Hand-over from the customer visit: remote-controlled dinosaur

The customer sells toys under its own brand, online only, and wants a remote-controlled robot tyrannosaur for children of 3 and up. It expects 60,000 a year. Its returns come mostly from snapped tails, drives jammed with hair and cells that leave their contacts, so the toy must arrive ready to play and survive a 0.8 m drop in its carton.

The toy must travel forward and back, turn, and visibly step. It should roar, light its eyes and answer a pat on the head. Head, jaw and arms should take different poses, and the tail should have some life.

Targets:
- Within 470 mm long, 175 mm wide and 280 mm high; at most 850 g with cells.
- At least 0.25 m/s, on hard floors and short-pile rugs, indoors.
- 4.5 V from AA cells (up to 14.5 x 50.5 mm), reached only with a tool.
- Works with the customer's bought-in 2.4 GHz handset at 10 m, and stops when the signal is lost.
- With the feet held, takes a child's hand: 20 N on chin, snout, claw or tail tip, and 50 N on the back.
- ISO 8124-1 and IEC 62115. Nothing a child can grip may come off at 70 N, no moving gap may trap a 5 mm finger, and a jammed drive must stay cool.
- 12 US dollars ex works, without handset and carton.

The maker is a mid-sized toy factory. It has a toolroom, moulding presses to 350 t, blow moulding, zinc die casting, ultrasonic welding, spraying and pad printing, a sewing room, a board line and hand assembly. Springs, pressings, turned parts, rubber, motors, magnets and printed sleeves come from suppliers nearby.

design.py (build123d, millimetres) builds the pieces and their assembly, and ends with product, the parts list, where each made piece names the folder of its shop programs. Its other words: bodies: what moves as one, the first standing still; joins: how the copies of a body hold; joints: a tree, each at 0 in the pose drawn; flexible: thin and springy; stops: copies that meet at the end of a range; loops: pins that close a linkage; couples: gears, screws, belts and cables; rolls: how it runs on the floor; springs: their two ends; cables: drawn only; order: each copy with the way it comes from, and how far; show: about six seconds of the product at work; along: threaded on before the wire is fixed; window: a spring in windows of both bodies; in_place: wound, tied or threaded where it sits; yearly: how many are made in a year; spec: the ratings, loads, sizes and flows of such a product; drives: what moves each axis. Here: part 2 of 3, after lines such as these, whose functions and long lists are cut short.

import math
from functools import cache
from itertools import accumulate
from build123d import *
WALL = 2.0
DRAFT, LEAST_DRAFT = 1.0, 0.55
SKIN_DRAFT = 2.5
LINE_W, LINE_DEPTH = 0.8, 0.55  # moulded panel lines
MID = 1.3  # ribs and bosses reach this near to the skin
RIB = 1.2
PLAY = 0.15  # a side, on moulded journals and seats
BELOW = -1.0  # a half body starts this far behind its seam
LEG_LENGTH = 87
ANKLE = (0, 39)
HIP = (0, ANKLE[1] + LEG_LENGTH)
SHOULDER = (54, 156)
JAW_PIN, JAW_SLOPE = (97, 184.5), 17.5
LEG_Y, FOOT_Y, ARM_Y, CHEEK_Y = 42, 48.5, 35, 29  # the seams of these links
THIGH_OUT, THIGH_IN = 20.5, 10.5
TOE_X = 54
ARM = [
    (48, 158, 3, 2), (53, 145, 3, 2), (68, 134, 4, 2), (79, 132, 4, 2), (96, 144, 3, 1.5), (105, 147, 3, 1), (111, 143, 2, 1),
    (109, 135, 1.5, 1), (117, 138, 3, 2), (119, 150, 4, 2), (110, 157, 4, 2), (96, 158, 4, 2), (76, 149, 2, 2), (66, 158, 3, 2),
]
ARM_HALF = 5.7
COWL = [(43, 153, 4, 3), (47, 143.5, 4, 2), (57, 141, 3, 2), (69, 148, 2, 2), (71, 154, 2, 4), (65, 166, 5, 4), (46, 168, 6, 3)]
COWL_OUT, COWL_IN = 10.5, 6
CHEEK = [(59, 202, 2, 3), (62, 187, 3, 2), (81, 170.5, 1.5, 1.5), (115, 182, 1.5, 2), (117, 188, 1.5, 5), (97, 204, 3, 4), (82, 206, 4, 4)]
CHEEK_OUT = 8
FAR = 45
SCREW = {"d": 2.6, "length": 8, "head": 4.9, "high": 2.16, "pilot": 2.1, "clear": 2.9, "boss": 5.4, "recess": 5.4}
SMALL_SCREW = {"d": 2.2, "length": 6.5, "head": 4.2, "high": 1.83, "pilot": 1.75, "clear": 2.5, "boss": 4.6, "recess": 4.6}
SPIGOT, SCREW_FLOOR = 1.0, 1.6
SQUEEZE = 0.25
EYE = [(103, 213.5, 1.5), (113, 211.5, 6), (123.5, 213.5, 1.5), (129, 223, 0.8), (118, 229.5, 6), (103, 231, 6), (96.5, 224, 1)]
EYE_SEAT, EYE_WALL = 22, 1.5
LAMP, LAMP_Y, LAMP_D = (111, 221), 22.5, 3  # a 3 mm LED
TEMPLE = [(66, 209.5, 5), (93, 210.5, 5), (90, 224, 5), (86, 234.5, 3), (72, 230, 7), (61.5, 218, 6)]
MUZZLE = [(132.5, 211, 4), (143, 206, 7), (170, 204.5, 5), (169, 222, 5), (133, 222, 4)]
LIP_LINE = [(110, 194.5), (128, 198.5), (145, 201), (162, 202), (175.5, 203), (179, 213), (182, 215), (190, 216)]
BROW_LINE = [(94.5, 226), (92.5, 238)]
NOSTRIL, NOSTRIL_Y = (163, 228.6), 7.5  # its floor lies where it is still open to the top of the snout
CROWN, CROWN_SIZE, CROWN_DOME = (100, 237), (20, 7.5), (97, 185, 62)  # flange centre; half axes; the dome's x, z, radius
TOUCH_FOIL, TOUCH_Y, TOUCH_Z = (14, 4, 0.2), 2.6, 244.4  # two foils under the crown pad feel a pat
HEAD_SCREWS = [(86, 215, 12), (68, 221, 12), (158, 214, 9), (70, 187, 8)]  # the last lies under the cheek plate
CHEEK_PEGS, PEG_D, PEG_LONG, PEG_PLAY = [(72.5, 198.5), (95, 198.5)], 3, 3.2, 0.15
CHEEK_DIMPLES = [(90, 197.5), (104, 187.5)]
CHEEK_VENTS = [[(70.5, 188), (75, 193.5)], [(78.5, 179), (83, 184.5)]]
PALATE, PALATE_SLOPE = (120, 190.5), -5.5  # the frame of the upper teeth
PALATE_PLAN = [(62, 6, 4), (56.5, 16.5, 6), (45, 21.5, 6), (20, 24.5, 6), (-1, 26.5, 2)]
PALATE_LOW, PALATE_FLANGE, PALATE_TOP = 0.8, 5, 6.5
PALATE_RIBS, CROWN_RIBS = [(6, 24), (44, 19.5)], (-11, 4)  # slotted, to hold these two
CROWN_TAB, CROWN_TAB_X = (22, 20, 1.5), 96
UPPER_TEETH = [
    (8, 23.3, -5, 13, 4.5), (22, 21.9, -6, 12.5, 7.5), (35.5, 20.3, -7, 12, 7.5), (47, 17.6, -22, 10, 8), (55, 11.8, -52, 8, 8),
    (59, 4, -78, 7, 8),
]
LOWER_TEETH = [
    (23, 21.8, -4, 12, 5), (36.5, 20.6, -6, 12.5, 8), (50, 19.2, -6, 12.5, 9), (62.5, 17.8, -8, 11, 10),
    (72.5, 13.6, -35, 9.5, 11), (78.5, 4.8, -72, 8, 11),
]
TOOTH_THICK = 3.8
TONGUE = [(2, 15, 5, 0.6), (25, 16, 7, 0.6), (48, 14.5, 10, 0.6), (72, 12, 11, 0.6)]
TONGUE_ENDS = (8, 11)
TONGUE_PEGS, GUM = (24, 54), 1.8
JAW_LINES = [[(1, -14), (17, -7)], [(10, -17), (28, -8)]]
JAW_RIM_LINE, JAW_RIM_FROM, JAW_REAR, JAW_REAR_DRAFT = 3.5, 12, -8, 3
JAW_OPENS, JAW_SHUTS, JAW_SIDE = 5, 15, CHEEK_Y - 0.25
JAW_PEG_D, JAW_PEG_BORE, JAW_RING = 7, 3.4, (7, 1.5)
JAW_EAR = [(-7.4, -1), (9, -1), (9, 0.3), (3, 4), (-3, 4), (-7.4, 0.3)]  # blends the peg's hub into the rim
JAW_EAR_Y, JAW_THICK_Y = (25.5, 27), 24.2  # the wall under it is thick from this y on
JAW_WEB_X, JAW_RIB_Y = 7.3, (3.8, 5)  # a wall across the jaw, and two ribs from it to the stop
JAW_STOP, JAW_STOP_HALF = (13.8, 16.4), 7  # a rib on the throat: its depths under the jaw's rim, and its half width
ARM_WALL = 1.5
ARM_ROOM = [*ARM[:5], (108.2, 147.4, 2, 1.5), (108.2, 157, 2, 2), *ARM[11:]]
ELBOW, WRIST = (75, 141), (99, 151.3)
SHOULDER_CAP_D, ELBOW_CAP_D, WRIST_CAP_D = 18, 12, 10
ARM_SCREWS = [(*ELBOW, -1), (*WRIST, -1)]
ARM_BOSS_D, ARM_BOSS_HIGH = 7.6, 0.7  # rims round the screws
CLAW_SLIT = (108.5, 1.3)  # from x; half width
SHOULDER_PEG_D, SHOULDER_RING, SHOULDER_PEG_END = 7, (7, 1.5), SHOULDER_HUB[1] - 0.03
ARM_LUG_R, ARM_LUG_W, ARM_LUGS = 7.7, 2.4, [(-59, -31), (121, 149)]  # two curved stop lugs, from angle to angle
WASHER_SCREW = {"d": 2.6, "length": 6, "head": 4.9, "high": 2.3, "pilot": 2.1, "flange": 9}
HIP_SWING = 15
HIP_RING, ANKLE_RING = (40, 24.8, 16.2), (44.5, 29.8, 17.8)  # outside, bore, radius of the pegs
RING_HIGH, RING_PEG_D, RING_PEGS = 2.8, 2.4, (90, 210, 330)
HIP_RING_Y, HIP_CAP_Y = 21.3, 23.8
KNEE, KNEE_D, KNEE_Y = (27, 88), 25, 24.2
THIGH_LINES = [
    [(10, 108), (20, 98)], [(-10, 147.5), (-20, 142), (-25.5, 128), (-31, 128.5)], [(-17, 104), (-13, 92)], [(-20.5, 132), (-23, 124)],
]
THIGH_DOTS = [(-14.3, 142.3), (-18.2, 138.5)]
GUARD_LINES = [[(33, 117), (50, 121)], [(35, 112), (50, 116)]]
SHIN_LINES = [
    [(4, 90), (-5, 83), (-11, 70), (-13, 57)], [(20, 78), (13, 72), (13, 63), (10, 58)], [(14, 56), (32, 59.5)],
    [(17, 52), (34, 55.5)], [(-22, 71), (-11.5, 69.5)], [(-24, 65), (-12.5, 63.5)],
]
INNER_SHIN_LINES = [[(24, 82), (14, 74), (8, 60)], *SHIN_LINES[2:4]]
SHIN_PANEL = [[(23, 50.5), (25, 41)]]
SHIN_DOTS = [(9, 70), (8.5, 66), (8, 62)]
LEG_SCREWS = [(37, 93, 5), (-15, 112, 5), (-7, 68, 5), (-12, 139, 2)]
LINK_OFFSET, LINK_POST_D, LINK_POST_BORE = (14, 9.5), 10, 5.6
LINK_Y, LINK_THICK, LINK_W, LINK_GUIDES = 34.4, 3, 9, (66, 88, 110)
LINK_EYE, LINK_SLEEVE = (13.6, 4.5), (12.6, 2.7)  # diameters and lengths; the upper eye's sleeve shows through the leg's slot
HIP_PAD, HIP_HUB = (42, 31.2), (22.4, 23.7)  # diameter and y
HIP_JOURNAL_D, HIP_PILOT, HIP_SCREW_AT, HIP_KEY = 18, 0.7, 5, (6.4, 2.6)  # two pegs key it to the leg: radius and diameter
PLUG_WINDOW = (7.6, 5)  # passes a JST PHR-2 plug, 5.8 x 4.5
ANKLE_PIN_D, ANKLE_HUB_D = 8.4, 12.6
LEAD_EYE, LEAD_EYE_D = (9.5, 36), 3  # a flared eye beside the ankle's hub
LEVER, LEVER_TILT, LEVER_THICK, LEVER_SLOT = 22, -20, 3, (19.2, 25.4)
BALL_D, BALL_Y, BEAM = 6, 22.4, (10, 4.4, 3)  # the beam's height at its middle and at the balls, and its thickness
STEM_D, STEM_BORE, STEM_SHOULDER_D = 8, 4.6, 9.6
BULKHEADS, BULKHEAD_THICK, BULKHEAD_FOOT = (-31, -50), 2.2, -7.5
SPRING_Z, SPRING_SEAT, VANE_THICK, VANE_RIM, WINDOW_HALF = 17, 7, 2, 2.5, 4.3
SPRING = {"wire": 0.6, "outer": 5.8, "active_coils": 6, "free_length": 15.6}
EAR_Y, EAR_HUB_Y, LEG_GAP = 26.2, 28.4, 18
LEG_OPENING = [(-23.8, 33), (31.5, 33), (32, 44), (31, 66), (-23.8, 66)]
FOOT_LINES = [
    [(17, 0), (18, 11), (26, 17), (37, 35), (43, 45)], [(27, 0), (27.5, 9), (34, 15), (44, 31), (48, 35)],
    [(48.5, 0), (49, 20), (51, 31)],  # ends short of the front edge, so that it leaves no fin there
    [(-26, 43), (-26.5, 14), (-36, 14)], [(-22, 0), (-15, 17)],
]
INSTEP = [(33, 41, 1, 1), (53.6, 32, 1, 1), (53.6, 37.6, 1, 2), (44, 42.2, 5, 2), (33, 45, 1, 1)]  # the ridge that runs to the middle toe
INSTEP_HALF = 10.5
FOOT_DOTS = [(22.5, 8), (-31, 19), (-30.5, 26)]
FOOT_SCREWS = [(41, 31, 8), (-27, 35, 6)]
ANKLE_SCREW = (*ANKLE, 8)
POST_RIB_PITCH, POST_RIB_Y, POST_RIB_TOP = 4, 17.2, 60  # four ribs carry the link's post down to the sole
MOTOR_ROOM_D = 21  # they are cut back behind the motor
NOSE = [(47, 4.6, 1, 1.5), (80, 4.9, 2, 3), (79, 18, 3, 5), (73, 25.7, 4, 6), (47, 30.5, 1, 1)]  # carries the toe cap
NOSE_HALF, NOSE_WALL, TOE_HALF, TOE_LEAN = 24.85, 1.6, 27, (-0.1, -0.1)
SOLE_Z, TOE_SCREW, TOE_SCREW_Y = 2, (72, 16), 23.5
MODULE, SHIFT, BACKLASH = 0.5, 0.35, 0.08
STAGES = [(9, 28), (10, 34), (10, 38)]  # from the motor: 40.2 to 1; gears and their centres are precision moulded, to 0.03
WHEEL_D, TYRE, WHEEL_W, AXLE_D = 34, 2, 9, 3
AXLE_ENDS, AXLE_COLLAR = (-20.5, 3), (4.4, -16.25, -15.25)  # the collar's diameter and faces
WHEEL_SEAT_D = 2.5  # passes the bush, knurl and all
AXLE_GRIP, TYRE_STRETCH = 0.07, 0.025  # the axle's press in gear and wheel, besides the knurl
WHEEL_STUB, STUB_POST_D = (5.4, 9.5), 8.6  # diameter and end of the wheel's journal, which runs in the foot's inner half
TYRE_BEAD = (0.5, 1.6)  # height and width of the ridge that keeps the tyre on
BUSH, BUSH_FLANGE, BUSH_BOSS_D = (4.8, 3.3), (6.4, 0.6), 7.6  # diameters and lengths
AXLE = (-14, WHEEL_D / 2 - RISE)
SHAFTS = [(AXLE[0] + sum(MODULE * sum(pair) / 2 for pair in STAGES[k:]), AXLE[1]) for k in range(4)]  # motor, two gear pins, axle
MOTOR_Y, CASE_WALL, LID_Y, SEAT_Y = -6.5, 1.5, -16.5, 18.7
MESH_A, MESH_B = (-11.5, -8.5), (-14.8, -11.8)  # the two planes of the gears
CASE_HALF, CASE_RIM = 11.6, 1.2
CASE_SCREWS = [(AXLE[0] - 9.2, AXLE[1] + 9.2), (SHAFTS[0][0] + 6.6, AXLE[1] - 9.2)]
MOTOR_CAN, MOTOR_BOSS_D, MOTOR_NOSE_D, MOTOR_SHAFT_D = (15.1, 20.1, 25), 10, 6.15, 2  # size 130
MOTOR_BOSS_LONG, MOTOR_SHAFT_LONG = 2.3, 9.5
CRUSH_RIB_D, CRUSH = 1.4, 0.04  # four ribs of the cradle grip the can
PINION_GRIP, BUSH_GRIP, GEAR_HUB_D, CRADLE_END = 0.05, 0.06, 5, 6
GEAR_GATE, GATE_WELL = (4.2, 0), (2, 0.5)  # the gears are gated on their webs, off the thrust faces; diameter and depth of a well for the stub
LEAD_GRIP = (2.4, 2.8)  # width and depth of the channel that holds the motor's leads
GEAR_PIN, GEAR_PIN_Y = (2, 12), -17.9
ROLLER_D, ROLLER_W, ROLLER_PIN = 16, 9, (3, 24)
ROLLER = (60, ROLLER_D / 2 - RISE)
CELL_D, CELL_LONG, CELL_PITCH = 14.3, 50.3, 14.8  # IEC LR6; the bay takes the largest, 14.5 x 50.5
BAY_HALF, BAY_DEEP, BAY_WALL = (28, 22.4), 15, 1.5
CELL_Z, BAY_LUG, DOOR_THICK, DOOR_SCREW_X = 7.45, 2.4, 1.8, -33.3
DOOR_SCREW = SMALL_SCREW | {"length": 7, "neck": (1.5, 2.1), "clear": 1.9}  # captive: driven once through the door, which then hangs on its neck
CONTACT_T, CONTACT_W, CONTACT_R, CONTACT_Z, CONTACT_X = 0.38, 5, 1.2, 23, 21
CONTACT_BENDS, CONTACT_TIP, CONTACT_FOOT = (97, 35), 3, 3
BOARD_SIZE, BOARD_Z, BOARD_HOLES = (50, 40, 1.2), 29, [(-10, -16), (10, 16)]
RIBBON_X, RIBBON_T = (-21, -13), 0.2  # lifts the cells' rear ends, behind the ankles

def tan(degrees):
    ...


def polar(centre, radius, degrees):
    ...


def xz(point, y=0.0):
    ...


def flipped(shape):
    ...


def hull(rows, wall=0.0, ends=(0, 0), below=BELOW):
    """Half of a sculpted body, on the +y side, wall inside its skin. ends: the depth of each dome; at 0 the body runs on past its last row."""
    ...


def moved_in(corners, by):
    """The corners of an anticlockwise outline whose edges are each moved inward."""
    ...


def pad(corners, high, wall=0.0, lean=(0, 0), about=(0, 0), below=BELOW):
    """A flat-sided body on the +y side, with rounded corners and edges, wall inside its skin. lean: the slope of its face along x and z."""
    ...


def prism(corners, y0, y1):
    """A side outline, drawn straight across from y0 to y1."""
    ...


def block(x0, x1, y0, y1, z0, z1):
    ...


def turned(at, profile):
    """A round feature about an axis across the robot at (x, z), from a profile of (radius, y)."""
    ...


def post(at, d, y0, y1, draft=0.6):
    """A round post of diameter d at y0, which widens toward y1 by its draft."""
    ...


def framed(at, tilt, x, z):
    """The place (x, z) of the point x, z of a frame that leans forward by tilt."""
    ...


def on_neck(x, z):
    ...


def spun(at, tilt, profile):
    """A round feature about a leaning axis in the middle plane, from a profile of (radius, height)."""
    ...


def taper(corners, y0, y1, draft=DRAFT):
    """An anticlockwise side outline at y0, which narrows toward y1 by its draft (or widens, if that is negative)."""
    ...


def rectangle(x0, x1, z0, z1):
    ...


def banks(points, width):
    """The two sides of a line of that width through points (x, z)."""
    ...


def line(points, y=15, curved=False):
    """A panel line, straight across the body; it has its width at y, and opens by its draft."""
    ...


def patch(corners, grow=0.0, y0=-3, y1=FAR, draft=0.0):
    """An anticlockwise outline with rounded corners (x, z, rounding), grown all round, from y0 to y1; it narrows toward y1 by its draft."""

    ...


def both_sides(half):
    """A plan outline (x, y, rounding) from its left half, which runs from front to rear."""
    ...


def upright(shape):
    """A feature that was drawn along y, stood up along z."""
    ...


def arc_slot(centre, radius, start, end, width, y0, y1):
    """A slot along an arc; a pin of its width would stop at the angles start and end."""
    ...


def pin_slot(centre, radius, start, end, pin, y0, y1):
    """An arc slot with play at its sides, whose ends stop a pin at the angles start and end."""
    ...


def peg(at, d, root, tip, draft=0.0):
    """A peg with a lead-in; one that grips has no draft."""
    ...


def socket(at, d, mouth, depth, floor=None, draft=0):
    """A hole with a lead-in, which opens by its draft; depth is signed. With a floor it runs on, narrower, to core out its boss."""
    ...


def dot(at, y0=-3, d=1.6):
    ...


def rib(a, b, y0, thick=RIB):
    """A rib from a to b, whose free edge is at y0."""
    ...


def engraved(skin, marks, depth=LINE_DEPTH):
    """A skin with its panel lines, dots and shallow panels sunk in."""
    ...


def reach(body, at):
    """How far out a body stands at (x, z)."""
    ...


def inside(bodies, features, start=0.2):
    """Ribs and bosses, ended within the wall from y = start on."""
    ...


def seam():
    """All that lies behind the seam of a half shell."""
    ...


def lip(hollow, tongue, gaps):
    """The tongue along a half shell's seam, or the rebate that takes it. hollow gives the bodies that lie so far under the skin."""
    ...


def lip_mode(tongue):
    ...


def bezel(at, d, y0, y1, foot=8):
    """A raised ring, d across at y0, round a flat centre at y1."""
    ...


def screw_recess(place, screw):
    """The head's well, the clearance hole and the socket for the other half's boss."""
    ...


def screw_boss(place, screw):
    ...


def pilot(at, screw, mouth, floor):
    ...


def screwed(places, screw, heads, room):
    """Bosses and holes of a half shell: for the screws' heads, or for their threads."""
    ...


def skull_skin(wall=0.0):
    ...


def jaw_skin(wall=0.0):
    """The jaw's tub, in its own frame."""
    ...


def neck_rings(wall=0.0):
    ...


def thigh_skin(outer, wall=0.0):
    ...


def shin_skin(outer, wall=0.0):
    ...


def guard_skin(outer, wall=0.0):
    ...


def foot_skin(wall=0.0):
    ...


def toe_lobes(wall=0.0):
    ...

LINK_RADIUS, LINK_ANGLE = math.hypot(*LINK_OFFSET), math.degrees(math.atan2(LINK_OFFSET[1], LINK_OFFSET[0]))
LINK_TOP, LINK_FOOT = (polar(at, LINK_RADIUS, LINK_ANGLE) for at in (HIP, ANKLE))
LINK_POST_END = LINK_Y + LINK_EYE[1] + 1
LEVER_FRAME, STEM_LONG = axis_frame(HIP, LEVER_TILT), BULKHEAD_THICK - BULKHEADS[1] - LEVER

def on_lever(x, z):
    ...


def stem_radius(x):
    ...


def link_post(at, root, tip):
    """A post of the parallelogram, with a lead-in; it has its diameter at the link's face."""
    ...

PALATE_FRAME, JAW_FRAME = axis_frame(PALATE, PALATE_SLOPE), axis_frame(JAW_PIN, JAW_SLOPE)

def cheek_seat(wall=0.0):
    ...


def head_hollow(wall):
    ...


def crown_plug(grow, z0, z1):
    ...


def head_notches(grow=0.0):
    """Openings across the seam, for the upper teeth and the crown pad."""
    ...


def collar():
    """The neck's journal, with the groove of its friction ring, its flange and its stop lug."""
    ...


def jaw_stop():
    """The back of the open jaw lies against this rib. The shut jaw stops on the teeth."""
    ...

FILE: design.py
def throat_rib():
    """Backs the jaw's stop, inside the neck."""
    return rib(*(framed(JAW_PIN, JAW_SLOPE + JAW_OPENS, JAW_REAR - back, -sum(JAW_STOP) / 2) for back in (0, 14)), 0, 1.6)


@cache
def head_blank():
    marks = [patch(TEMPLE), patch(MUZZLE), line(LIP_LINE, 22), line(BROW_LINE, 28), dot(NOSTRIL, NOSTRIL_Y)]
    palate_ribs = [rib(framed(PALATE, PALATE_SLOPE, u, 2), framed(PALATE, PALATE_SLOPE, u, 9.5), y) for u, y in PALATE_RIBS]
    crown_ribs = [rib((CROWN[0] + u, CROWN[1] - 3.2), (CROWN[0] + u, CROWN[1] + 14), CROWN_SIZE[1] + 0.6, 1.4) for u in CROWN_RIBS]
    slots = [
        PALATE_FRAME * upright(patch(both_sides(PALATE_PLAN), 1.1, PALATE_FLANGE - 0.08, PALATE_TOP + 0.08)),
        Pos(CROWN_TAB_X, 0, CROWN[1]) * Box(*(size + 0.16 for size in CROWN_TAB), mode=Mode.PRIVATE),
    ]
    with BuildPart() as head:
        add(engraved(skull_skin, marks))
        add([*neck_rings(), *collar(), jaw_stop()])
        add([cheek_seat(), *head_hollow(WALL), seam()], mode=Mode.SUBTRACT)
        ribs = [r - slots[0] for r in palate_ribs] + [r - slots[1] for r in crown_ribs]
        add(inside(head_hollow(MID), [
            *ribs, patch(EYE, EYE_WALL, EYE_SEAT, FAR, -LEAST_DRAFT),
            *(post(at, PEG_D + 2.6, CHEEK_Y - PEG_LONG - 0.6, FAR) for at in CHEEK_PEGS),
        ]))
        add(inside(head_hollow(MID), [throat_rib()], -0.5))
        add([*head_notches(), patch(EYE, 0.2, EYE_SEAT - 1, FAR, DRAFT)], mode=Mode.SUBTRACT)
        add([socket(at, PEG_D + PEG_PLAY, CHEEK_Y, -PEG_LONG - 1) for at in CHEEK_PEGS], mode=Mode.SUBTRACT)
    return head.part


@cache
def head_lip(tongue):
    short = 0.3 * tongue
    journal = prism([on_neck(*p) for p in rectangle(-40, 40, -30, 3.5 + short)], -5, 5)
    return lip(lambda wall: [skull_skin(wall), *neck_rings(wall)], tongue, [journal, *head_notches(1.5 + short)])


def head_half(heads):
    bosses, holes = screwed(HEAD_SCREWS, SCREW, heads, head_hollow(WALL)[0])
    with BuildPart() as head:
        add(head_blank())
        add(inside(head_hollow(MID), bosses))
        add(holes, mode=Mode.SUBTRACT)
        add(head_lip(heads), mode=lip_mode(heads))
    return head.part


def make_head_left():
    return head_half(True)


def make_head_right():
    return flipped(head_half(False))


@cache
def make_eye_left():
    low = EYE_SEAT - 1.4
    with BuildPart() as eye:
        add(patch(EYE, 0.08, low, FAR, DRAFT))
        add(skull_skin(0.1), mode=Mode.INTERSECT)
        add(patch(EYE, EYE_WALL - 0.1, low, EYE_SEAT))
        add(patch(EYE, -1.4, low - 1, FAR, DRAFT) & skull_skin(WALL), mode=Mode.SUBTRACT)
        add(post(LAMP, LAMP_D + 2.4, LAMP_Y, FAR) & skull_skin(MID))
        add(socket(LAMP, LAMP_D + PEG_PLAY, LAMP_Y, 5.5), mode=Mode.SUBTRACT)
    return eye.part


def make_eye_right():
    return flipped(make_eye_left())


def make_crown_pad():
    x, z, radius = CROWN_DOME
    dome = lambda wall: Pos(x, 0, z) * Rot(90, 0, 0) * Rot(0, 0, -90) * Solid.make_sphere(radius - wall)
    oval = lambda grow, z0: Solid.make_loft(
        [crown_plug(grow - k * 0.2, z0 + k * 12, z0 + 20).faces().sort_by(Axis.Z)[0].outer_wire() for k in (0, 1)], ruled=True,
    )
    with BuildPart() as crown:
        add(oval(0, CROWN[1] - CROWN_TAB[2] / 2) & dome(0))
        with Locations((CROWN_TAB_X, 0, CROWN[1])):
            Box(*CROWN_TAB)
        add(oval(-1.5, CROWN[1] - 1) & dome(1.8) & block(0, 200, -20, 20, 0, TOUCH_Z), mode=Mode.SUBTRACT)
    return crown.part


@cache
def make_cheek_left():
    """Its seam lies on the head. It carries the jaw's bearing."""
    bore, ring, floor = JAW_PEG_D / 2 + PLAY, JAW_RING[0] / 2 + JAW_RING[1] + 0.25, CHEEK_OUT - WALL
    seat = JAW_SIDE - CHEEK_Y + JAW_RING[1] - SQUEEZE
    hub = post(JAW_PIN, 2 * ring + 2.4, 0, FAR)
    pegs = [post(at, PEG_D + 0.8, 0, FAR).fuse(peg(at, PEG_D, 1, -PEG_LONG)) for at in CHEEK_PEGS]
    with BuildPart() as cheek:
        add(pad(CHEEK, CHEEK_OUT))
        add([pad(CHEEK, CHEEK_OUT, WALL), seam()], mode=Mode.SUBTRACT)
        add(inside([pad(CHEEK, CHEEK_OUT, MID)], [hub, *pegs]))
        add(turned(
            JAW_PIN, [(0, -0.1), (ring + 0.3, -0.1), (ring, 0.3), (ring, seat), (bore + 0.05, seat), (bore - 0.01, floor), (0, floor)],
        ), mode=Mode.SUBTRACT)
        add([post(at, 3, CHEEK_OUT - 0.8, FAR, 8) for at in CHEEK_DIMPLES], mode=Mode.SUBTRACT)
        add([prism([*(side := banks(vent, 3))[0], *side[1][::-1]], CHEEK_OUT - 0.8, FAR) for vent in CHEEK_VENTS], mode=Mode.SUBTRACT)
    return cheek.part


def make_cheek_right():
    return flipped(make_cheek_left())


def teeth(row, root, way):
    """Both sides of a row of blunt teeth, which point up (1) or down (-1) from z = root."""
    flank = Edge.make_bezier((1, 0, 0), (0.94, 0, 0.5), (0.55, 0, 0.98), (0.12, 0, 1))
    tooth = Solid.revolve(Face(Wire([flank, *Wire.make_polygon([(0.12, 0, 1), (0, 0, 1), (0, 0, 0), (1, 0, 0)], close=False).edges()])), 360, Axis.Z)
    sized = lambda long, high: tooth.transform_geometry(Matrix([[long / 2, 0, 0, 0], [0, TOOTH_THICK / 2, 0, 0], [0, 0, high, 0]]))
    return [
        Pos(x, side * y, root) * Rot(0, 0, side * angle) * Rot(90 - 90 * way, 0, 0) * sized(long, high)
        for x, y, angle, long, high in row for side in (1, -1)
    ]


def make_upper_teeth():
    plan = both_sides(PALATE_PLAN)
    with BuildPart() as palate:
        add(upright(patch(plan, 0, PALATE_FLANGE, PALATE_LOW, DRAFT)))
        add(upright(patch(plan, 1, PALATE_FLANGE, PALATE_TOP)))
        add(teeth(UPPER_TEETH, PALATE_LOW + 0.2, -1))
        add(upright(patch(plan, -1.5, PALATE_TOP + 1, PALATE_LOW + GUM, 2)), mode=Mode.SUBTRACT)
    return palate.part


def jaw_tub(wall=0.0):
    rear = JAW_REAR + wall
    return jaw_skin(wall) & prism([(rear - 5 * tan(JAW_REAR_DRAFT), 5), (rear + 40 * tan(JAW_REAR_DRAFT), -40), (100, -40), (100, 5)], -FAR, FAR)


def make_jaw():
    """Its origin is on its pin, and its rim at z = 0."""
    marks = [block(JAW_RIM_FROM, 100, -40, 40, -JAW_RIM_LINE - LINE_W / 2, -JAW_RIM_LINE + LINE_W / 2)]
    marks += [prism([*(side := banks(points, 1.6))[0], *side[1][::-1]], -FAR, FAR) for points in JAW_LINES]
    r = JAW_RING[0] / 2 + JAW_RING[1] + 0.2
    hub = turned((0, 0), [(0, JAW_SIDE - 3.1), (r, JAW_SIDE - 2.7), (r - 0.1, JAW_SIDE), (0, JAW_SIDE)])
    pivot = [hub, prism(JAW_EAR, *JAW_EAR_Y), peg((0, 0), JAW_PEG_D, JAW_SIDE - 1, CHEEK_Y + 4.5)]
    web, rear = RIB / 2 + 0.15, JAW_REAR + 1.7
    plans = [rectangle(JAW_WEB_X - web, JAW_WEB_X + web, -FAR, FAR)]
    plans += [rectangle(rear, JAW_WEB_X, *sorted((way * a, way * b))) for way in (1, -1) for a, b in (JAW_RIB_Y, (JAW_THICK_Y, FAR - 1))]
    ribs = [upright(taper(plan, -GUM, -FAR, -LEAST_DRAFT)) for plan in plans]
    bore = post((0, 0), JAW_PEG_BORE, JAW_SIDE - 0.8, FAR)
    floor = lambda x: 0.4 - reach(upright(jaw_skin(WALL)), (x, 0))
    with BuildPart() as jaw:
        add(jaw_tub())
        add([jaw_tub(WALL), block(-20, 100, -40, 40, 0, 5)], mode=Mode.SUBTRACT)
        add([mark - jaw_skin(LINE_DEPTH) for mark in marks], mode=Mode.SUBTRACT)
        add([*pivot, *map(flipped, pivot)])
        add(ribs[0].fuse(*ribs[1:]) & jaw_skin(MID))
        add([upright(post((x, 0), PEG_D + 2.6, -GUM, -FAR)) & jaw_skin(MID) for x in TONGUE_PEGS])
        add([upright(socket((x, 0), PEG_D + PEG_PLAY, -GUM, -PEG_LONG, floor(x))) for x in TONGUE_PEGS], mode=Mode.SUBTRACT)
        add([bore, flipped(bore)], mode=Mode.SUBTRACT)
    return jaw.part


def make_lower_teeth():
    between_ears = JAW_EAR_Y[0] - 0.2
    with BuildPart() as gum:
        add(jaw_tub(WALL + 0.2) & block(-20, 100, -between_ears, between_ears, -GUM, 0))
        add(teeth(LOWER_TEETH, -0.2, 1))
        with Locations(*((x, 0, 0) for x in TONGUE_PEGS)):
            Hole(PEG_D / 2 + 0.3, 5)
    return gum.part


@cache
def tongue_skin(wall=0.0):
    return upright(hull([(x, half, x, -half, high, full, full, 0.5) for x, half, high, full in TONGUE], wall, TONGUE_ENDS))


def make_tongue():
    """Its two pegs pass through the lower teeth and are cemented in the jaw."""
    with BuildPart() as tongue:
        add(tongue_skin())
        add([tongue_skin(1.6), block(-20, 100, -40, 40, -5, 0)], mode=Mode.SUBTRACT)
        add([upright(post((x, 0), PEG_D + 0.4, 0, FAR)) & tongue_skin(1) for x in TONGUE_PEGS])
        add([upright(post((x, 0), PEG_D + 0.3, -GUM, 1).fuse(peg((x, 0), PEG_D, 0, 0.1 - GUM - PEG_LONG))) for x in TONGUE_PEGS])
    return tongue.part


# ================================================================ arms; the seam is at y = 0
def arm_hollow(outer, wall):
    return [pad(ARM_ROOM, ARM_HALF, wall), pad(COWL, COWL_OUT if outer else COWL_IN, wall)]


def claw_slit(grow=0.0):
    return block(CLAW_SLIT[0] - grow, 130, -2, CLAW_SLIT[1] + grow, 120, 170)


@cache
def arm_half(outer):
    bosses, holes = screwed(ARM_SCREWS, SMALL_SCREW, not outer, pad(ARM_ROOM, ARM_HALF, ARM_WALL))
    tip = ARM_Y - SHOULDER_PEG_END
    with BuildPart() as arm:
        add([pad(ARM, ARM_HALF), pad(COWL, COWL_OUT if outer else COWL_IN)])
        if outer:
            add([
                bezel(SHOULDER, SHOULDER_CAP_D, COWL_OUT, COWL_OUT + 1.6, 3), bezel(ELBOW, ELBOW_CAP_D, ARM_HALF, ARM_HALF + 1.2, 2),
                bezel(WRIST, WRIST_CAP_D, ARM_HALF, ARM_HALF + 1.2, 2),
            ])
        else:
            add([post(at, ARM_BOSS_D, ARM_HALF + ARM_BOSS_HIGH, ARM_HALF - 1, 20) for at in ARM_SCREWS])
            add(peg(SHOULDER, SHOULDER_PEG_D, COWL_IN - 1, tip, LEAST_DRAFT))
            add([arc_slot(SHOULDER, ARM_LUG_R, *lug, ARM_LUG_W, COWL_IN - 2, COWL_IN + 1.7) for lug in ARM_LUGS])
            add(pilot(SHOULDER, WASHER_SCREW, tip, COWL_IN + 0.2), mode=Mode.SUBTRACT)
        add([*arm_hollow(outer, ARM_WALL), claw_slit(), seam()], mode=Mode.SUBTRACT)
        add(inside(arm_hollow(outer, 0.9), bosses))
        add(holes, mode=Mode.SUBTRACT)
    return arm.part


def make_left_arm_outer():
    return arm_half(True)


def make_left_arm_inner():
    return flipped(arm_half(False))


def make_right_arm_outer():
    return flipped(arm_half(True))


def make_right_arm_inner():
    return arm_half(False)


# ================================================================ legs, hanging plumb; the seam is at y = 0
HIP_SCREWS = [on_lever(0, way * HIP_SCREW_AT) for way in (1, -1)]


def plug_window(y0, y1):
    """About the hip axis, in the levers' frame."""
    return patch([(x * PLUG_WINDOW[0], z * PLUG_WINDOW[1], 0.8) for x, z in rectangle(-0.5, 0.5, -0.5, 0.5)], 0, y0, y1)


def ring_seat(at, ring, y, hub_y, wall=0.0, root=0.5):
    """The round pad on which a ring sits, with the hub that shows through it."""
    outside, hub = ring[0] / 2 + 0.2 - wall, ring[1] / 2 - 0.4 - wall
    return turned(at, [
        (0, root), (outside + (y - wall - root) * tan(DRAFT), root), (outside, y - wall), (hub, y - wall),
        (hub - 0.05, hub_y - wall - 0.6), (hub - 0.7, hub_y - wall), (0, hub_y - wall),
    ])


def ring_sockets(at, ring, y):
    return [socket(polar(at, ring[2], angle), RING_PEG_D + PEG_PLAY, y, -3.5) for angle in RING_PEGS]


def cover_ring(ring):
    outside, bore = ring[0] / 2, ring[1] / 2
    with BuildPart() as part:
        with BuildSketch(Plane.XY):
            Polygon(
                (bore, 0), (outside, 0), (outside - 0.05, 1.1), (bore + 1.6, RING_HIGH), (bore + 0.5, RING_HIGH),
                (bore + 0.05, RING_HIGH - 0.6), align=None,
            )
        revolve(axis=Axis.Y)
        add([peg(polar((0, 0), ring[2], angle), RING_PEG_D, 0.5, -2.6) for angle in RING_PEGS])
    return part.part


def make_hip_ring():
    return cover_ring(HIP_RING)


def make_ankle_ring():
    return cover_ring(ANKLE_RING)


def ankle_hub_end(outer):
    return EAR_HUB_Y - WALL - 0.2 + (FOOT_Y - LEG_Y) * (1 if outer else -1)


def leg_hollow(outer, wall):
    bodies = [thigh_skin(outer, wall), shin_skin(outer, wall), guard_skin(outer, wall)]
    if outer:
        bodies += [
            ring_seat(HIP, HIP_RING, HIP_RING_Y, HIP_CAP_Y, wall),
            post(polar(KNEE, 1.3, 90), KNEE_D - 2 * wall - 2.6, KNEE_Y - 0.6 - wall, BELOW, DRAFT),
        ]
    return bodies


def lead_eye(grow=0.0):
    r = LEAD_EYE_D / 2 + grow
    return spun(LEAD_EYE, 0, [(0, -2), (r + 1.2, -2), (r + 0.3, -0.5), (r, 0.2), (r + 0.2, 0.9), (r + 0.8, 2), (0, 2)])


@cache
def leg_lip(tongue):
    short = 0.3 * tongue
    ankle = block(-ANKLE_HUB_D / 2 - 2 - short, LEAD_EYE[0] + LEAD_EYE_D + 1 + short, -5, 5, 0, ANKLE[1] + 5)
    return lip(lambda wall: leg_hollow(False, wall), tongue, [ankle])


@cache
def leg_half(outer):
    room = leg_hollow(outer, WALL)
    room = room[0].fuse(*room[1:])
    bosses, holes = screwed(LEG_SCREWS, SCREW, not outer, room)
    end, bore = ankle_hub_end(outer), ANKLE_PIN_D / 2 + PLAY + 0.2
    bosses.append(post(ANKLE, ANKLE_HUB_D - 0.5, 0, FAR))
    holes += [turned(ANKLE, [(0, -1), (bore + end * tan(LEAST_DRAFT), -1), (bore, end - 0.4), (bore + 0.4, end + 0.1), (0, end + 0.1)]), lead_eye()]
    if outer:
        shin_marks = [*map(line, SHIN_LINES + SHIN_PANEL), *map(dot, SHIN_DOTS)]
        bosses += [post((LINK_OFFSET[0] - 0.5, z), 2.6, LINK_Y + LINK_THICK + 0.3 - LEG_Y, FAR) for z in LINK_GUIDES]
        holes += ring_sockets(HIP, HIP_RING, HIP_RING_Y)
    else:
        shin_marks, seat = [line(points, 8) for points in INNER_SHIN_LINES], THIGH_IN - HIP_PILOT
        bosses += [post(at, SMALL_SCREW["boss"], 4, FAR) for at in HIP_SCREWS]
        holes += [
            post(HIP, HIP_JOURNAL_D + 0.1, seat, FAR, 8), LEVER_FRAME * plug_window(3, FAR),
            *(pilot(at, SMALL_SCREW, seat, 3.5) for at in HIP_SCREWS),
            *(post(on_lever(way * HIP_KEY[0], 0), HIP_KEY[1] + 0.1, 7, FAR) for way in (1, -1)),
        ]
        holes += [
            pin_slot(at, LINK_RADIUS, LINK_ANGLE - swing, LINK_ANGLE + swing, d, 6, FAR)
            for at, swing, d in ((HIP, HIP_SWING, LINK_SLEEVE[0]), (ANKLE, HIP_SWING + 1, LINK_POST_D + 0.15))
        ]
    with BuildPart() as leg:
        add(engraved(lambda wall: thigh_skin(outer, wall), [*map(line, THIGH_LINES), *map(dot, THIGH_DOTS)]) if outer else thigh_skin(outer))
        add(engraved(lambda wall: shin_skin(outer, wall), shin_marks))
        add(engraved(lambda wall: guard_skin(outer, wall), [line(points, 8) for points in GUARD_LINES]))
        add(post(ANKLE, ANKLE_HUB_D, end, -1))
        if outer:
            add([ring_seat(HIP, HIP_RING, HIP_RING_Y, HIP_CAP_Y), bezel(KNEE, KNEE_D, KNEE_Y - 0.6, KNEE_Y + 0.6, KNEE_Y)])
        add([room, seam()], mode=Mode.SUBTRACT)
        add(inside(leg_hollow(outer, MID), bosses))
        add(holes, mode=Mode.SUBTRACT)
        add(leg_lip(not outer), mode=lip_mode(not outer))
    return leg.part


def make_left_leg_outer():
    return leg_half(True)


def make_left_leg_inner():
    return flipped(leg_half(False))


def make_right_leg_outer():
    return flipped(leg_half(True))


def make_right_leg_inner():
    return leg_half(False)


def make_hip_connector():
    """The hip's hollow journal and its lever, whose slot takes a ball of the rocker. Its y is the left hip's."""
    r, flange, end = HIP_JOURNAL_D / 2, HIP_HUB[1] - PLAY, LEG_Y - THIGH_IN + HIP_PILOT
    back, (near, far), half = flange - LEVER_THICK, LEVER_SLOT, BALL_D / 2 + 0.1
    lever = [(-far - 2.2, -half - 2.2, 2), (-r, -7.2, 0.5), (-r, 7.2, 0.5), (-far - 2.2, half + 2.2, 2)]
    with BuildPart() as connector:
        add(turned((0, 0), [
            (0, end), (r - 0.45, end), (r - 0.08, end - 0.4), (r, flange), (r + 3, flange), (r + 3, back), (r - 1.55, back),
            (r - 1.7, end - WALL), (0, end - WALL),
        ]))
        add([patch(lever, 0, back, flange), *(peg((way * HIP_KEY[0], 0), HIP_KEY[1], end - 1, end + 1.4) for way in (1, -1))])
        add(patch([(*corner, 0.6) for corner in rectangle(-far, -near, -half, half)], 0, back - 1, flange + 1), mode=Mode.SUBTRACT)
        add([post((0, way * HIP_SCREW_AT), SMALL_SCREW["clear"], end - 3, end + 1, 0) for way in (1, -1)], mode=Mode.SUBTRACT)
        add(plug_window(end - 3, end + 1), mode=Mode.SUBTRACT)
    return connector.part


def make_rocker():
    """Makes each leg swing as far forward as the other swings back, so that the body stays over the feet. Its stem lies along y."""
    (middle, tip, thick), rim, high = BEAM, SPRING_SEAT + VANE_RIM, SPRING_Z + WINDOW_HALF + VANE_RIM
    shoulder, nub = -BULKHEADS[0] - LEVER - BULKHEAD_THICK / 2 - 0.25, SPRING["outer"] / 2 - SPRING["wire"] - 0.4
    radius = lambda y: stem_radius(-LEVER - y)
    beam = [(0, -middle / 2), (BALL_Y - 1, -tip / 2), (BALL_Y - 1, tip / 2), (0, middle / 2), (1 - BALL_Y, tip / 2), (1 - BALL_Y, -tip / 2)]
    side = [
        (SPRING_SEAT, -WINDOW_HALF), (SPRING_SEAT, -nub), (SPRING_SEAT - 1.8, 0.7 - nub), (SPRING_SEAT - 1.8, nub - 0.7), (SPRING_SEAT, nub),
        (SPRING_SEAT, WINDOW_HALF),
    ]
    ball = Rot(90, 0, 0) * Solid.make_sphere(BALL_D / 2) & block(-5, 5, -thick / 2, thick / 2, -5, 5)
    with BuildPart() as rocker:
        add(prism(beam, -thick / 2, thick / 2))
        add([Pos(way * BALL_Y, 0, 0) * ball for way in (1, -1)])
        add(patch([(*corner, 2.5) for corner in rectangle(-rim, rim, 0, high)], 0, -VANE_THICK / 2, VANE_THICK / 2))
        add(turned((0, 0), [
            (0, 0), (STEM_SHOULDER_D / 2 + 0.08, 0), (STEM_SHOULDER_D / 2, shoulder), (radius(shoulder), shoulder),
            (radius(STEM_LONG), STEM_LONG - 0.4), (radius(STEM_LONG) - 0.4, STEM_LONG), (0, STEM_LONG),
        ]))
        add(prism([(way * x, SPRING_Z + way * z) for way in (1, -1) for x, z in side], -2, 2), mode=Mode.SUBTRACT)
        add(post((0, 0), STEM_BORE - 0.6, STEM_LONG + 0.1, -thick), mode=Mode.SUBTRACT)
    return rocker.part

def make_link():
    """Makes a parallelogram with the leg, so that the sole stays level. Its origin is in its upper eye."""
    eyes, bore, (sleeve, long) = [(0, 0), (0, -LEG_LENGTH)], LINK_POST_D / 2 + 0.1, LINK_SLEEVE
    with BuildPart() as link:
        with BuildSketch(Plane.XZ):
            with Locations((0, -LEG_LENGTH / 2)):
                Rectangle(LINK_W, LEG_LENGTH)
        extrude(amount=-LINK_THICK)
        add([post(at, LINK_EYE[0], LINK_EYE[1], 0, 0) for at in eyes])
        add(peg(eyes[0], sleeve, 0, -long))
        add([socket(at, 2 * bore, mouth, LINK_EYE[1] + 1 - mouth) for at, mouth in zip(eyes, (-long, 0))], mode=Mode.SUBTRACT)
    return link.part


# ================================================================ feet; the seam is at y = 0
def nose_skin(wall=0.0):
    return pad(NOSE, NOSE_HALF, wall, TOE_LEAN, (TOE_X, 5))


def foot_hollow(wall):
    return [foot_skin(wall), nose_skin(wall * NOSE_WALL / WALL), ring_seat(ANKLE, ANKLE_RING, EAR_Y, EAR_HUB_Y, wall, LEG_GAP - 1)]


def wheel_slot(at, half_long, half_wide, grow):
    return taper(rectangle(at[0] - half_long - grow, at[0] + half_long + grow, -3, 9), half_wide + grow, -2, -DRAFT)


def foot_notches(grow=0.0):
    """Openings across the seam, for the leg and the two wheels."""
    opening = taper([(p.X, p.Z) for p in moved_in(LEG_OPENING, [-grow] * len(LEG_OPENING))], LEG_GAP + grow, -2, -DRAFT)
    return [opening, wheel_slot(AXLE, 12.8, WHEEL_W / 2 + 1, grow), wheel_slot(ROLLER, ROLLER_D / 2 + 0.8, ROLLER_W / 2 + 0.3, grow)]


@cache
def foot_blank():
    roller_end = ROLLER_W / 2 + 0.3
    seats = [post(SHAFTS[0], MOTOR_BOSS_D + 3.2, SEAT_Y, FAR), post(ROLLER, ROLLER_PIN[0] + 3, roller_end, FAR)]
    bore = socket(ROLLER, ROLLER_PIN[0] + 0.1, roller_end, ROLLER_PIN[1] / 2 + 0.2 - roller_end, 19)
    with BuildPart() as foot:
        add(engraved(foot_skin, [*(line(points, 20) for points in FOOT_LINES), *map(dot, FOOT_DOTS)]))
        add([nose_skin(), pad(INSTEP, INSTEP_HALF), ring_seat(ANKLE, ANKLE_RING, EAR_Y, EAR_HUB_Y, 0, LEG_GAP - 0.5)])
        add([*foot_hollow(WALL), *foot_notches(), seam()], mode=Mode.SUBTRACT)
        add(inside(foot_hollow(MID), seats))
        add(bore, mode=Mode.SUBTRACT)
    return foot.part


@cache
def foot_lip(tongue):
    short = 0.3 * tongue
    return lip(lambda wall: [foot_skin(wall)], tongue, [block(NOSE[0][0] + 1 - short, 100, -5, 5, -5, 60), *foot_notches(0.8 + short)])


@cache
def post_ribs():
    """Upright ribs under the link's post; the rearmost also runs up into the ear's rim."""
    x, z = LINK_FOOT
    tops = [(x - POST_RIB_PITCH, POST_RIB_TOP), *((x + k * POST_RIB_PITCH, z) for k in range(3))]
    motor_room = post(SHAFTS[0], MOTOR_ROOM_D, SEAT_Y, POST_RIB_Y - 1, 60)
    return [rib(top, (top[0], SOLE_Z), POST_RIB_Y) - motor_room for top in tops]


def foot_half(outer):
    """The gear lid's two pegs sit in the outer half. The inner half bears the drive wheel's journal, and only keeps the motor from sliding out."""
    bosses, holes = screwed(FOOT_SCREWS, SCREW, not outer, foot_skin(WALL))
    root, joint, r = EAR_HUB_Y - MID, ANKLE_SCREW[2], ANKLE_PIN_D / 2
    if outer:
        extras = [post(ANKLE, ANKLE_PIN_D, joint, root), screw_boss(ANKLE_SCREW, SCREW) & block(-10, 10, 0, joint + 1, 0, 60)]
        bosses.append(post(AXLE, BUSH_BOSS_D + 2.8, SEAT_Y, FAR))
        holes += [
            pilot(ANKLE, SCREW, joint - SPIGOT, root - 1), *ring_sockets(ANKLE, ANKLE_RING, EAR_Y),
            socket(AXLE, BUSH_BOSS_D + 0.15, SEAT_Y, 2.5, 22.3), socket(SHAFTS[0], MOTOR_BOSS_D + 0.15, SEAT_Y, 2.5, 23.5),
        ]
    else:
        outside, bore = ANKLE_RING[0] / 2, ANKLE_RING[1] / 2
        extras = [post(ANKLE, ANKLE_PIN_D - 0.35, -joint, root), link_post(LINK_FOOT, EAR_Y - MID, FOOT_Y - LINK_POST_END)]
        extras.append(turned(ANKLE, [
            (bore + 0.8, EAR_Y - 0.5), (outside, EAR_Y - 0.5), (outside, EAR_Y + 0.6), (bore + 2.2, EAR_HUB_Y - 0.2),
            (bore + 1, EAR_HUB_Y - 0.2),
        ]))
        thrust = WHEEL_W / 2 + 0.3
        bosses += [post(AXLE, STUB_POST_D, thrust, FAR), post(TOE_SCREW, SMALL_SCREW["boss"], 16, FAR), *post_ribs()]
        holes += [
            post(LINK_FOOT, LINK_POST_BORE - 0.3, EAR_Y - 1.8, 0), socket(SHAFTS[0], MOTOR_BOSS_D + 0.8, SEAT_Y, 2.5, 23.5),
            socket(AXLE, WHEEL_STUB[0] + 0.2, thrust, WHEEL_STUB[1] + 0.5 - thrust, 22.3, LEAST_DRAFT),
        ]
        holes += [screw_recess(ANKLE_SCREW, SCREW), post(ANKLE, 9, EAR_HUB_Y - 0.8, FAR, 25), pilot(TOE_SCREW, SMALL_SCREW, 22.4, 15.5)]
    with BuildPart() as foot:
        add(foot_blank())
        add([*inside(foot_hollow(MID), bosses), *extras])
        add(holes, mode=Mode.SUBTRACT)
        add(foot_lip(not outer), mode=lip_mode(not outer))
    return foot.part


def make_left_foot_outer():
    return foot_half(True)


def make_left_foot_inner():
    return flipped(foot_half(False))


def make_right_foot_outer():
    return flipped(foot_half(True))


def make_right_foot_inner():
    return foot_half(False)


def toe_body(wall):
    """The three lobes, on a sole that rises a little toward the tip."""
    side, middle = toe_lobes(wall)
    half = (side - block(0, 200, -5, 4, -20, 100)).fuse(middle - seam())
    sole = SOLE_Z + 0.1 + 0.85 * wall
    return half.fuse(flipped(half)) & prism([(TOE_X - 3 - wall, sole), (110, sole + 0.8), (110, 60), (TOE_X - 3 - wall, 60)], -FAR, FAR)


def toe_screw_seat():
    r = SMALL_SCREW["clear"] / 2
    return turned(TOE_SCREW, [(0, 20), (r, 20), (r, TOE_SCREW_Y), (2.4, TOE_SCREW_Y), (2.7, FAR), (0, FAR)])


def toe_slot(grow=0.0):
    return block(40, ROLLER[0] + ROLLER_D / 2 + grow, -ROLLER_W / 2 - 0.8 - grow, ROLLER_W / 2 + 0.8 + grow, -2, 6)


@cache
def make_right_toe():
    """Slides onto the foot's nose; one screw on the inner side holds it."""
    heel = taper(rectangle(0, TOE_X + 0.1, -20, 80), 0, FAR, SKIN_DRAFT)
    with BuildPart() as toe:
        add(toe_body(0))
        add([toe_body(WALL), heel, flipped(heel), toe_slot(), toe_screw_seat()], mode=Mode.SUBTRACT)
    return toe.part


def make_left_toe():
    return flipped(make_right_toe())


# ================================================================ foot drive, as it lies in the right foot; the left one has it turned over
def spur(count, shift, y0, y1):
    """Involute teeth of 20 degrees about the y axis, with a tooth toward +x."""
    pitch = MODULE * count / 2
    base, tip, root = pitch * math.cos(math.radians(20)), pitch + MODULE * (min(1 + shift, 1.25)), pitch - MODULE * (1.25 - shift)
    involute = lambda r: math.tan(a := math.acos(min(base / r, 1))) - a
    half = lambda r: math.degrees((MODULE * (math.pi / 2 + 2 * shift * tan(20)) - BACKLASH / 2) / (2 * pitch) + involute(pitch) - involute(r))
    low, edges = max(base, root), []
    for k in range(count):
        at = lambda r, side, tooth=k: xz(polar((0, 0), r, 360 * tooth / count + side * half(r)), y0)
        for side in (-1, 1):
            edges.append(Edge.make_three_point_arc(*(at(r, side) for r in (low, (low + tip) / 2, tip))))
            edges += [Edge.make_line(at(root, side), at(low, side))] if low > root else []
        edges += [Edge.make_line(at(tip, -1), at(tip, 1)), Edge.make_line(at(root, 1), at(root, -1, k + 1))]
    return Solid.extrude(Face(Wire(edges)), (0, y1 - y0, 0))


CHAMBER_Y, LID_FACE = MOTOR_Y - CASE_WALL, 0.2 - SEAT_Y


def make_pinion():
    """Pressed on until the shaft meets the floor of its bore."""
    mouth, floor = MESH_A[1] + 0.1, MOTOR_Y - MOTOR_SHAFT_LONG
    with BuildPart() as pinion:
        add(spur(STAGES[0][0], SHIFT, floor - 1, mouth))
        add(socket((0, 0), MOTOR_SHAFT_D - PINION_GRIP, mouth, floor - mouth), mode=Mode.SUBTRACT)
    return pinion.part


def gate_well():
    """Sinks the gate's stub under a web that runs close to the case's wall."""
    return post(GEAR_GATE, GATE_WELL[0], MESH_A[1] - GATE_WELL[1], MESH_A[1] + 0.1, 10)


def make_first_gear():
    with BuildPart() as gear:
        add(spur(STAGES[0][1], -SHIFT, *MESH_A))
        add(spur(STAGES[1][0], SHIFT, MESH_B[0] - 0.2, MESH_A[0]))
        add(post((0, 0), GEAR_HUB_D, MESH_A[1], CHAMBER_Y - 0.15, 0))
        add([socket((0, 0), GEAR_PIN[0] + 0.12, CHAMBER_Y - 0.15, -9), gate_well()], mode=Mode.SUBTRACT)
    return gear.part


def make_second_gear():
    with BuildPart() as gear:
        add(spur(STAGES[1][1], -SHIFT, *MESH_B))
        add(spur(STAGES[2][0], SHIFT, MESH_B[1], CHAMBER_Y - 0.15))
        add(post((0, 0), GEAR_HUB_D, MESH_B[0] - 0.2, MESH_B[0], 0))
        add(socket((0, 0), GEAR_PIN[0] + 0.12, MESH_B[0] - 0.2, 9), mode=Mode.SUBTRACT)
    return gear.part


def make_output_gear():
    """Pressed on up to the axle's collar."""
    with BuildPart() as gear:
        add(spur(STAGES[2][1], -SHIFT, *MESH_A))
        add(post((0, 0), 5.3, AXLE_COLLAR[2], CHAMBER_Y - 0.25))
        add([socket((0, 0), AXLE_D - AXLE_GRIP, AXLE_COLLAR[2], 10), gate_well()], mode=Mode.SUBTRACT)
    return gear.part


def make_axle_bush():
    """Its flange lies on y = 0, against the hub of the output gear."""
    (d, long), (flange, thick), bore = BUSH, BUSH_FLANGE, (AXLE_D + PLAY) / 2
    with BuildPart() as bush:
        with BuildSketch(Plane.XY):
            Polygon(
                (bore + 0.2, 0), (flange / 2, 0), (flange / 2, thick), (d / 2, thick), (d / 2, long - 0.25), (d / 2 - 0.2, long),
                (bore, long), (bore, 0.2), align=None,
            )
        revolve(axis=Axis.Y)
    return bush.part


def bush_seat(mouth, way):
    """The bush is pressed in up to its flange, which stands a tenth proud of the wall."""
    floor = mouth + way * (BUSH_FLANGE[1] - 0.1)
    return [post(AXLE, BUSH[0] - BUSH_GRIP, mouth, mouth + way * 6, 0), post(AXLE, BUSH_FLANGE[0] + 0.2, floor, mouth - way)]


def case_outline():
    x0, x1, z0, z1 = AXLE[0] - CASE_HALF, SHAFTS[0][0] + MOTOR_CAN[0] / 2 + 1.5, AXLE[1] - CASE_HALF, AXLE[1] + CASE_HALF
    return [(x0, z0, 6), (x1, z0, 2), (x1, z1, 2), (x0, z1, 2)]


def make_gear_case():
    """The gears' chamber on one side of its wall, the motor's cradle on the other; two ribs on the cradle hold the leads."""
    (x, z), wide, high = SHAFTS[0], MOTOR_CAN[0] / 2 + 0.1, MOTOR_CAN[1] / 2 + 0.1
    crush_ribs = [polar(SHAFTS[0], (size + CRUSH_RIB_D) / 2 - CRUSH, 90 * k) for k, size in enumerate(2 * MOTOR_CAN[:2])]
    with BuildPart() as case:
        add(patch(case_outline(), 0, MOTOR_Y, LID_Y, LEAST_DRAFT))
        add(patch(case_outline(), -CASE_RIM - 0.1, CHAMBER_Y, LID_Y - 1, -LEAST_DRAFT), mode=Mode.SUBTRACT)
        add([post(at, SMALL_SCREW["boss"] - 0.2, LID_Y, CHAMBER_Y + 0.5) for at in CASE_SCREWS])
        add(taper(rectangle(x - wide - 1.3, x + wide + 1.3, z - high - 1.3, z + high + 1.3), MOTOR_Y, CRADLE_END, LEAST_DRAFT))
        for up in (-(LEAD_GRIP[0] + RIB) / 2, (LEAD_GRIP[0] + RIB) / 2):
            add(taper(
                rectangle(x + wide + 0.5, x + wide + 1.3 + LEAD_GRIP[1], z + up - RIB / 2, z + up + RIB / 2), MOTOR_Y - 1.2,
                CRADLE_END - 1, LEAST_DRAFT,
            ))
        add([post(at, GEAR_HUB_D - 0.2, MOTOR_Y + 1.5, MOTOR_Y - 0.5) for at in SHAFTS[1:3]])
        add(post(AXLE, BUSH_BOSS_D, -WHEEL_W / 2 - 0.3, MOTOR_Y - 0.5))
        add(taper(rectangle(x - wide, x + wide, z - high, z + high), MOTOR_Y, CRADLE_END + 1, -LEAST_DRAFT), mode=Mode.SUBTRACT)
        add([peg(at, CRUSH_RIB_D, MOTOR_Y - 0.5, CRADLE_END - 1) for at in crush_ribs])
        add([post(SHAFTS[0], MOTOR_NOSE_D + PLAY, CHAMBER_Y - 1, MOTOR_Y + 1, 0), *bush_seat(CHAMBER_Y, 1)], mode=Mode.SUBTRACT)
        add([socket(at, GEAR_PIN[0] + 0.03, CHAMBER_Y, GEAR_PIN_Y + GEAR_PIN[1] - CHAMBER_Y) for at in SHAFTS[1:3]], mode=Mode.SUBTRACT)
        add([pilot(at, SMALL_SCREW, LID_Y, CHAMBER_Y - 0.5) for at in CASE_SCREWS], mode=Mode.SUBTRACT)
    return case.part


def make_gear_lid():
    """Its two pegs sit in the seats of the foot's outer half."""
    face = LID_FACE
    with BuildPart() as lid:
        add(patch(case_outline(), -0.1, LID_Y, face))
        add([
            peg(SHAFTS[0], MOTOR_BOSS_D, face + 0.5, face - 2), peg(AXLE, BUSH_BOSS_D, face + 0.5, face - 2),
            *(post(at, GEAR_HUB_D - 0.2, MESH_B[0] - 0.35, face - 0.5) for at in SHAFTS[1:3]),
        ])
        add(post(SHAFTS[0], MOTOR_BOSS_D - 3.4, face - 0.4, LID_Y + 1), mode=Mode.SUBTRACT)
        add([socket(at, GEAR_PIN[0] + 0.03, MESH_B[0] - 0.35, GEAR_PIN_Y - 0.1 - MESH_B[0] + 0.35) for at in SHAFTS[1:3]], mode=Mode.SUBTRACT)
        add([*bush_seat(LID_Y, -1), *(post(at, SMALL_SCREW["clear"], face - 1, LID_Y + 1, 0) for at in CASE_SCREWS)], mode=Mode.SUBTRACT)
    return lid.part


def axle_profile():
    """Radius and place along it. Its outer end is flush with the lid's peg, where an anvil backs it while the wheel is pressed on."""
    (start, end), (collar, near, far), r, seat, step = AXLE_ENDS, AXLE_COLLAR, AXLE_D / 2, WHEEL_SEAT_D / 2, -WHEEL_W / 2 - 0.1
    return [
        (0, start), (r - 0.3, start), (r, start + 0.3), (r, near), (collar / 2, near), (collar / 2, far), (r, far), (r, step - 0.4), (seat, step),
        (seat, end - 0.3), (seat - 0.3, end), (0, end),
    ]


def make_axle():
    """Knurled under the output gear and the wheel, and drawn smooth"""
    return revolved(*axle_profile())


def spoked(d, wide, bore, hub):
    """A wheel about the y axis: rim, web and hub."""
    r, h, lean = d / 2, wide / 2, wide / 2 * tan(0.7)
    half = [
        (bore / 2, h - 0.3), (bore / 2 + 0.3, h), (hub / 2, h), (hub / 2 + lean, 0.8), (r - 1.6 - lean, 0.8), (r - 1.6, h),
        (r - 0.4 - lean, h), (r - lean, h - 0.4),
    ]
    with BuildPart() as wheel:
        with BuildSketch(Plane.XY):
            Polygon(*((x, -y) for x, y in half), (r, 0), *half[::-1], align=None)
        revolve(axis=Axis.Y)
    return wheel.part


def tyre_bead(r):
    high, half = TYRE_BEAD[0], TYRE_BEAD[1] / 2
    return turned((0, 0), [(r - 0.5, -half - 0.3), (r + high, 0.3 - half), (r + high, half - 0.3), (r - 0.5, half + 0.3)])


def make_drive_wheel():
    """Pressed on until the axle meets the floor of its bore. It is borne on both sides: by the axle, and by its own journal."""
    (d, end), floor = WHEEL_STUB, AXLE_ENDS[1]
    with BuildPart() as wheel:
        add(spoked(WHEEL_D - 2 * TYRE, WHEEL_W, WHEEL_SEAT_D - AXLE_GRIP, 6.6))
        add([tyre_bead(WHEEL_D / 2 - TYRE), peg((0, 0), d, floor, end)])
        add(post((0, 0), d - 3, floor + 1.8, end + 1), mode=Mode.SUBTRACT)
    return wheel.part


def make_free_wheel():
    return spoked(ROLLER_D, ROLLER_W, ROLLER_PIN[0] + 0.2, 6.2)


def make_tyre():
    """Stretched onto the wheel, over its ridge."""
    bore = (WHEEL_D / 2 - TYRE) * (1 - TYRE_STRETCH)
    with BuildPart() as tyre:
        Cylinder(WHEEL_D / 2, WHEEL_W - 0.4, rotation=(90, 0, 0))
        fillet(tyre.edges().filter_by(GeomType.CIRCLE), 0.8)
        Cylinder(bore, WHEEL_W, rotation=(90, 0, 0), mode=Mode.SUBTRACT)
        add(tyre_bead(bore), mode=Mode.SUBTRACT)
    return tyre.part


# ================================================================ cell bay; the origin is the middle of its mouth
CELL_YS = (-CELL_PITCH, 0, CELL_PITCH)
CONTACT_PLACES = [  # terminal, bridge at each end
    Rot(0, 0, turn) * Pos(CONTACT_X, y, CONTACT_Z) * Rot(0, 0, -90)
    for turn in (0, 180) for y in (CELL_PITCH, -CELL_PITCH / 2)
]
DOOR_TONGUES = (-CELL_PITCH / 2, CELL_PITCH / 2)


def bay_box(grow, z0, z1):
    long, wide = (size + grow for size in BAY_HALF)
    return upright(taper(rectangle(-long, long, -wide, wide), z0, z1, LEAST_DRAFT))


def standing(x, y, d, top, root):
    return upright(post((x, -y), d, top, root))


def make_cell_tray():
    roof, long = BAY_DEEP + BAY_WALL, BAY_HALF[0] + BAY_WALL
    posts = [(p.position.X, p.position.Y, CONTACT_Z) for p in CONTACT_PLACES] + [(x, y, BOARD_Z) for x, y in BOARD_HOLES]
    with BuildPart() as tray:
        add(bay_box(BAY_WALL, 0, roof))
        add([standing(x, y, SMALL_SCREW["boss"], z, roof - 0.5) for x, y, z in posts])
        add([standing(DOOR_SCREW_X, 0, 5.6, 8, 0), upright(taper(rectangle(DOOR_SCREW_X, 1 - long, -1.5, 1.5), 0, 7))])
        add([  # rest on the belly's floor
            block(long - 1, long + 1.9, -4, 4, BAY_LUG, BAY_LUG + 1.5),
            *(block(-long - 3, 1 - long, y, y + 5, BAY_LUG + 0.25, BAY_LUG + 1.75) for y in (-10, 5)),
        ])
        add(bay_box(0.15, -1, BAY_DEEP), mode=Mode.SUBTRACT)
        add([block(RIBBON_X[1] + 2, 20, y - 0.6, y + 0.6, BAY_DEEP - 3, BAY_DEEP + 0.5) for y in DOOR_TONGUES])
        add([
            block(
                *sorted((way * (CELL_LONG / 2 - 1), way * (BAY_HALF[0] - 0.1))), y - CONTACT_W / 2 - 0.2, y + CONTACT_W / 2 + 0.2,
                BAY_DEEP - 1, roof + 1,
            )
            for way in (1, -1) for y in CELL_YS
        ], mode=Mode.SUBTRACT)
        add([block(BAY_HALF[0] - 1, long + 1, y - 2.2, y + 2.2, -1, BAY_LUG + 1.9) for y in DOOR_TONGUES], mode=Mode.SUBTRACT)
        add([upright(pilot((x, -y), SMALL_SCREW, z, z - 6.7)) for x, y, z in posts], mode=Mode.SUBTRACT)
        add([standing(x, y, 2.4, BOARD_Z - 7.9, BAY_DEEP - 0.5) for x, y in BOARD_HOLES], mode=Mode.SUBTRACT)
        add(upright(pilot((DOOR_SCREW_X, 0), SMALL_SCREW, 0, 6.5)), mode=Mode.SUBTRACT)
    return tray.part


def make_cell_door():
    """Its tongues slide over the belly's floor; one screw holds it."""
    long, wide = (size + BAY_WALL for size in BAY_HALF)
    plan = [(long, wide, 2), (-long, wide, 2), (-long, 5, 1), (DOOR_SCREW_X - 3.4, 4, 2.5)]
    with BuildPart() as door:
        add(upright(patch(both_sides(plan), 0, -DOOR_THICK, 0)))
        for y in DOOR_TONGUES:
            add(prism([
                (long - 1.5, -0.5), (long, -0.5), (long, BAY_LUG + 0.25), (long + 2.2, BAY_LUG + 0.3), (long + 2.2, BAY_LUG + 1.4),
                (long - 1.4, BAY_LUG + 1.7),
            ], y - 2, y + 2))
        with Locations((DOOR_SCREW_X, 0, 0)):
            Hole(DOOR_SCREW["clear"] / 2, 5)
    return door.part


def contact_runs():
    """From its screw: the flat foot and the finger, whose crest presses on the end of the cell."""
    first, second = map(math.radians, CONTACT_BENDS)
    lean, outer = first - math.pi / 2, CONTACT_R + CONTACT_T
    finger = (CONTACT_Z - CELL_Z - CONTACT_R * (1 + math.sin(lean)) - outer * math.sin(lean)) / math.cos(lean)
    foot = CELL_LONG / 2 - CONTACT_X + finger * math.sin(lean) - CONTACT_R * math.cos(lean) + outer * (1 - math.cos(lean))
    return foot, finger


def contact(fingers):
    """Its foot lies on z = 0 round its screw; the fingers hang down at +y."""
    foot, finger = contact_runs()
    half = max(fingers) + CONTACT_W / 2
    with BuildPart() as strip:
        with BuildSketch(Plane.YZ):
            with BuildLine():
                run = Line((-CONTACT_FOOT, CONTACT_T / 2), (foot, CONTACT_T / 2))
                for angle, length in zip((-CONTACT_BENDS[0], CONTACT_BENDS[1]), (finger, CONTACT_TIP)):
                    bend = JernArc(run @ 1, run % 1, CONTACT_R + CONTACT_T / 2, angle)
                    run = Line(bend @ 1, bend @ 1 + (bend % 1) * length)
            trace(line_width=CONTACT_T)
        extrude(amount=half, both=True)
        if len(fingers) > 1:
            add(block(CONTACT_W - half, half - CONTACT_W, foot - 1.5, 20, -30, 5), mode=Mode.SUBTRACT)
        Hole(SMALL_SCREW["clear"] / 2, 2)
    return strip.part


def make_cell_terminal():
    return contact([0])
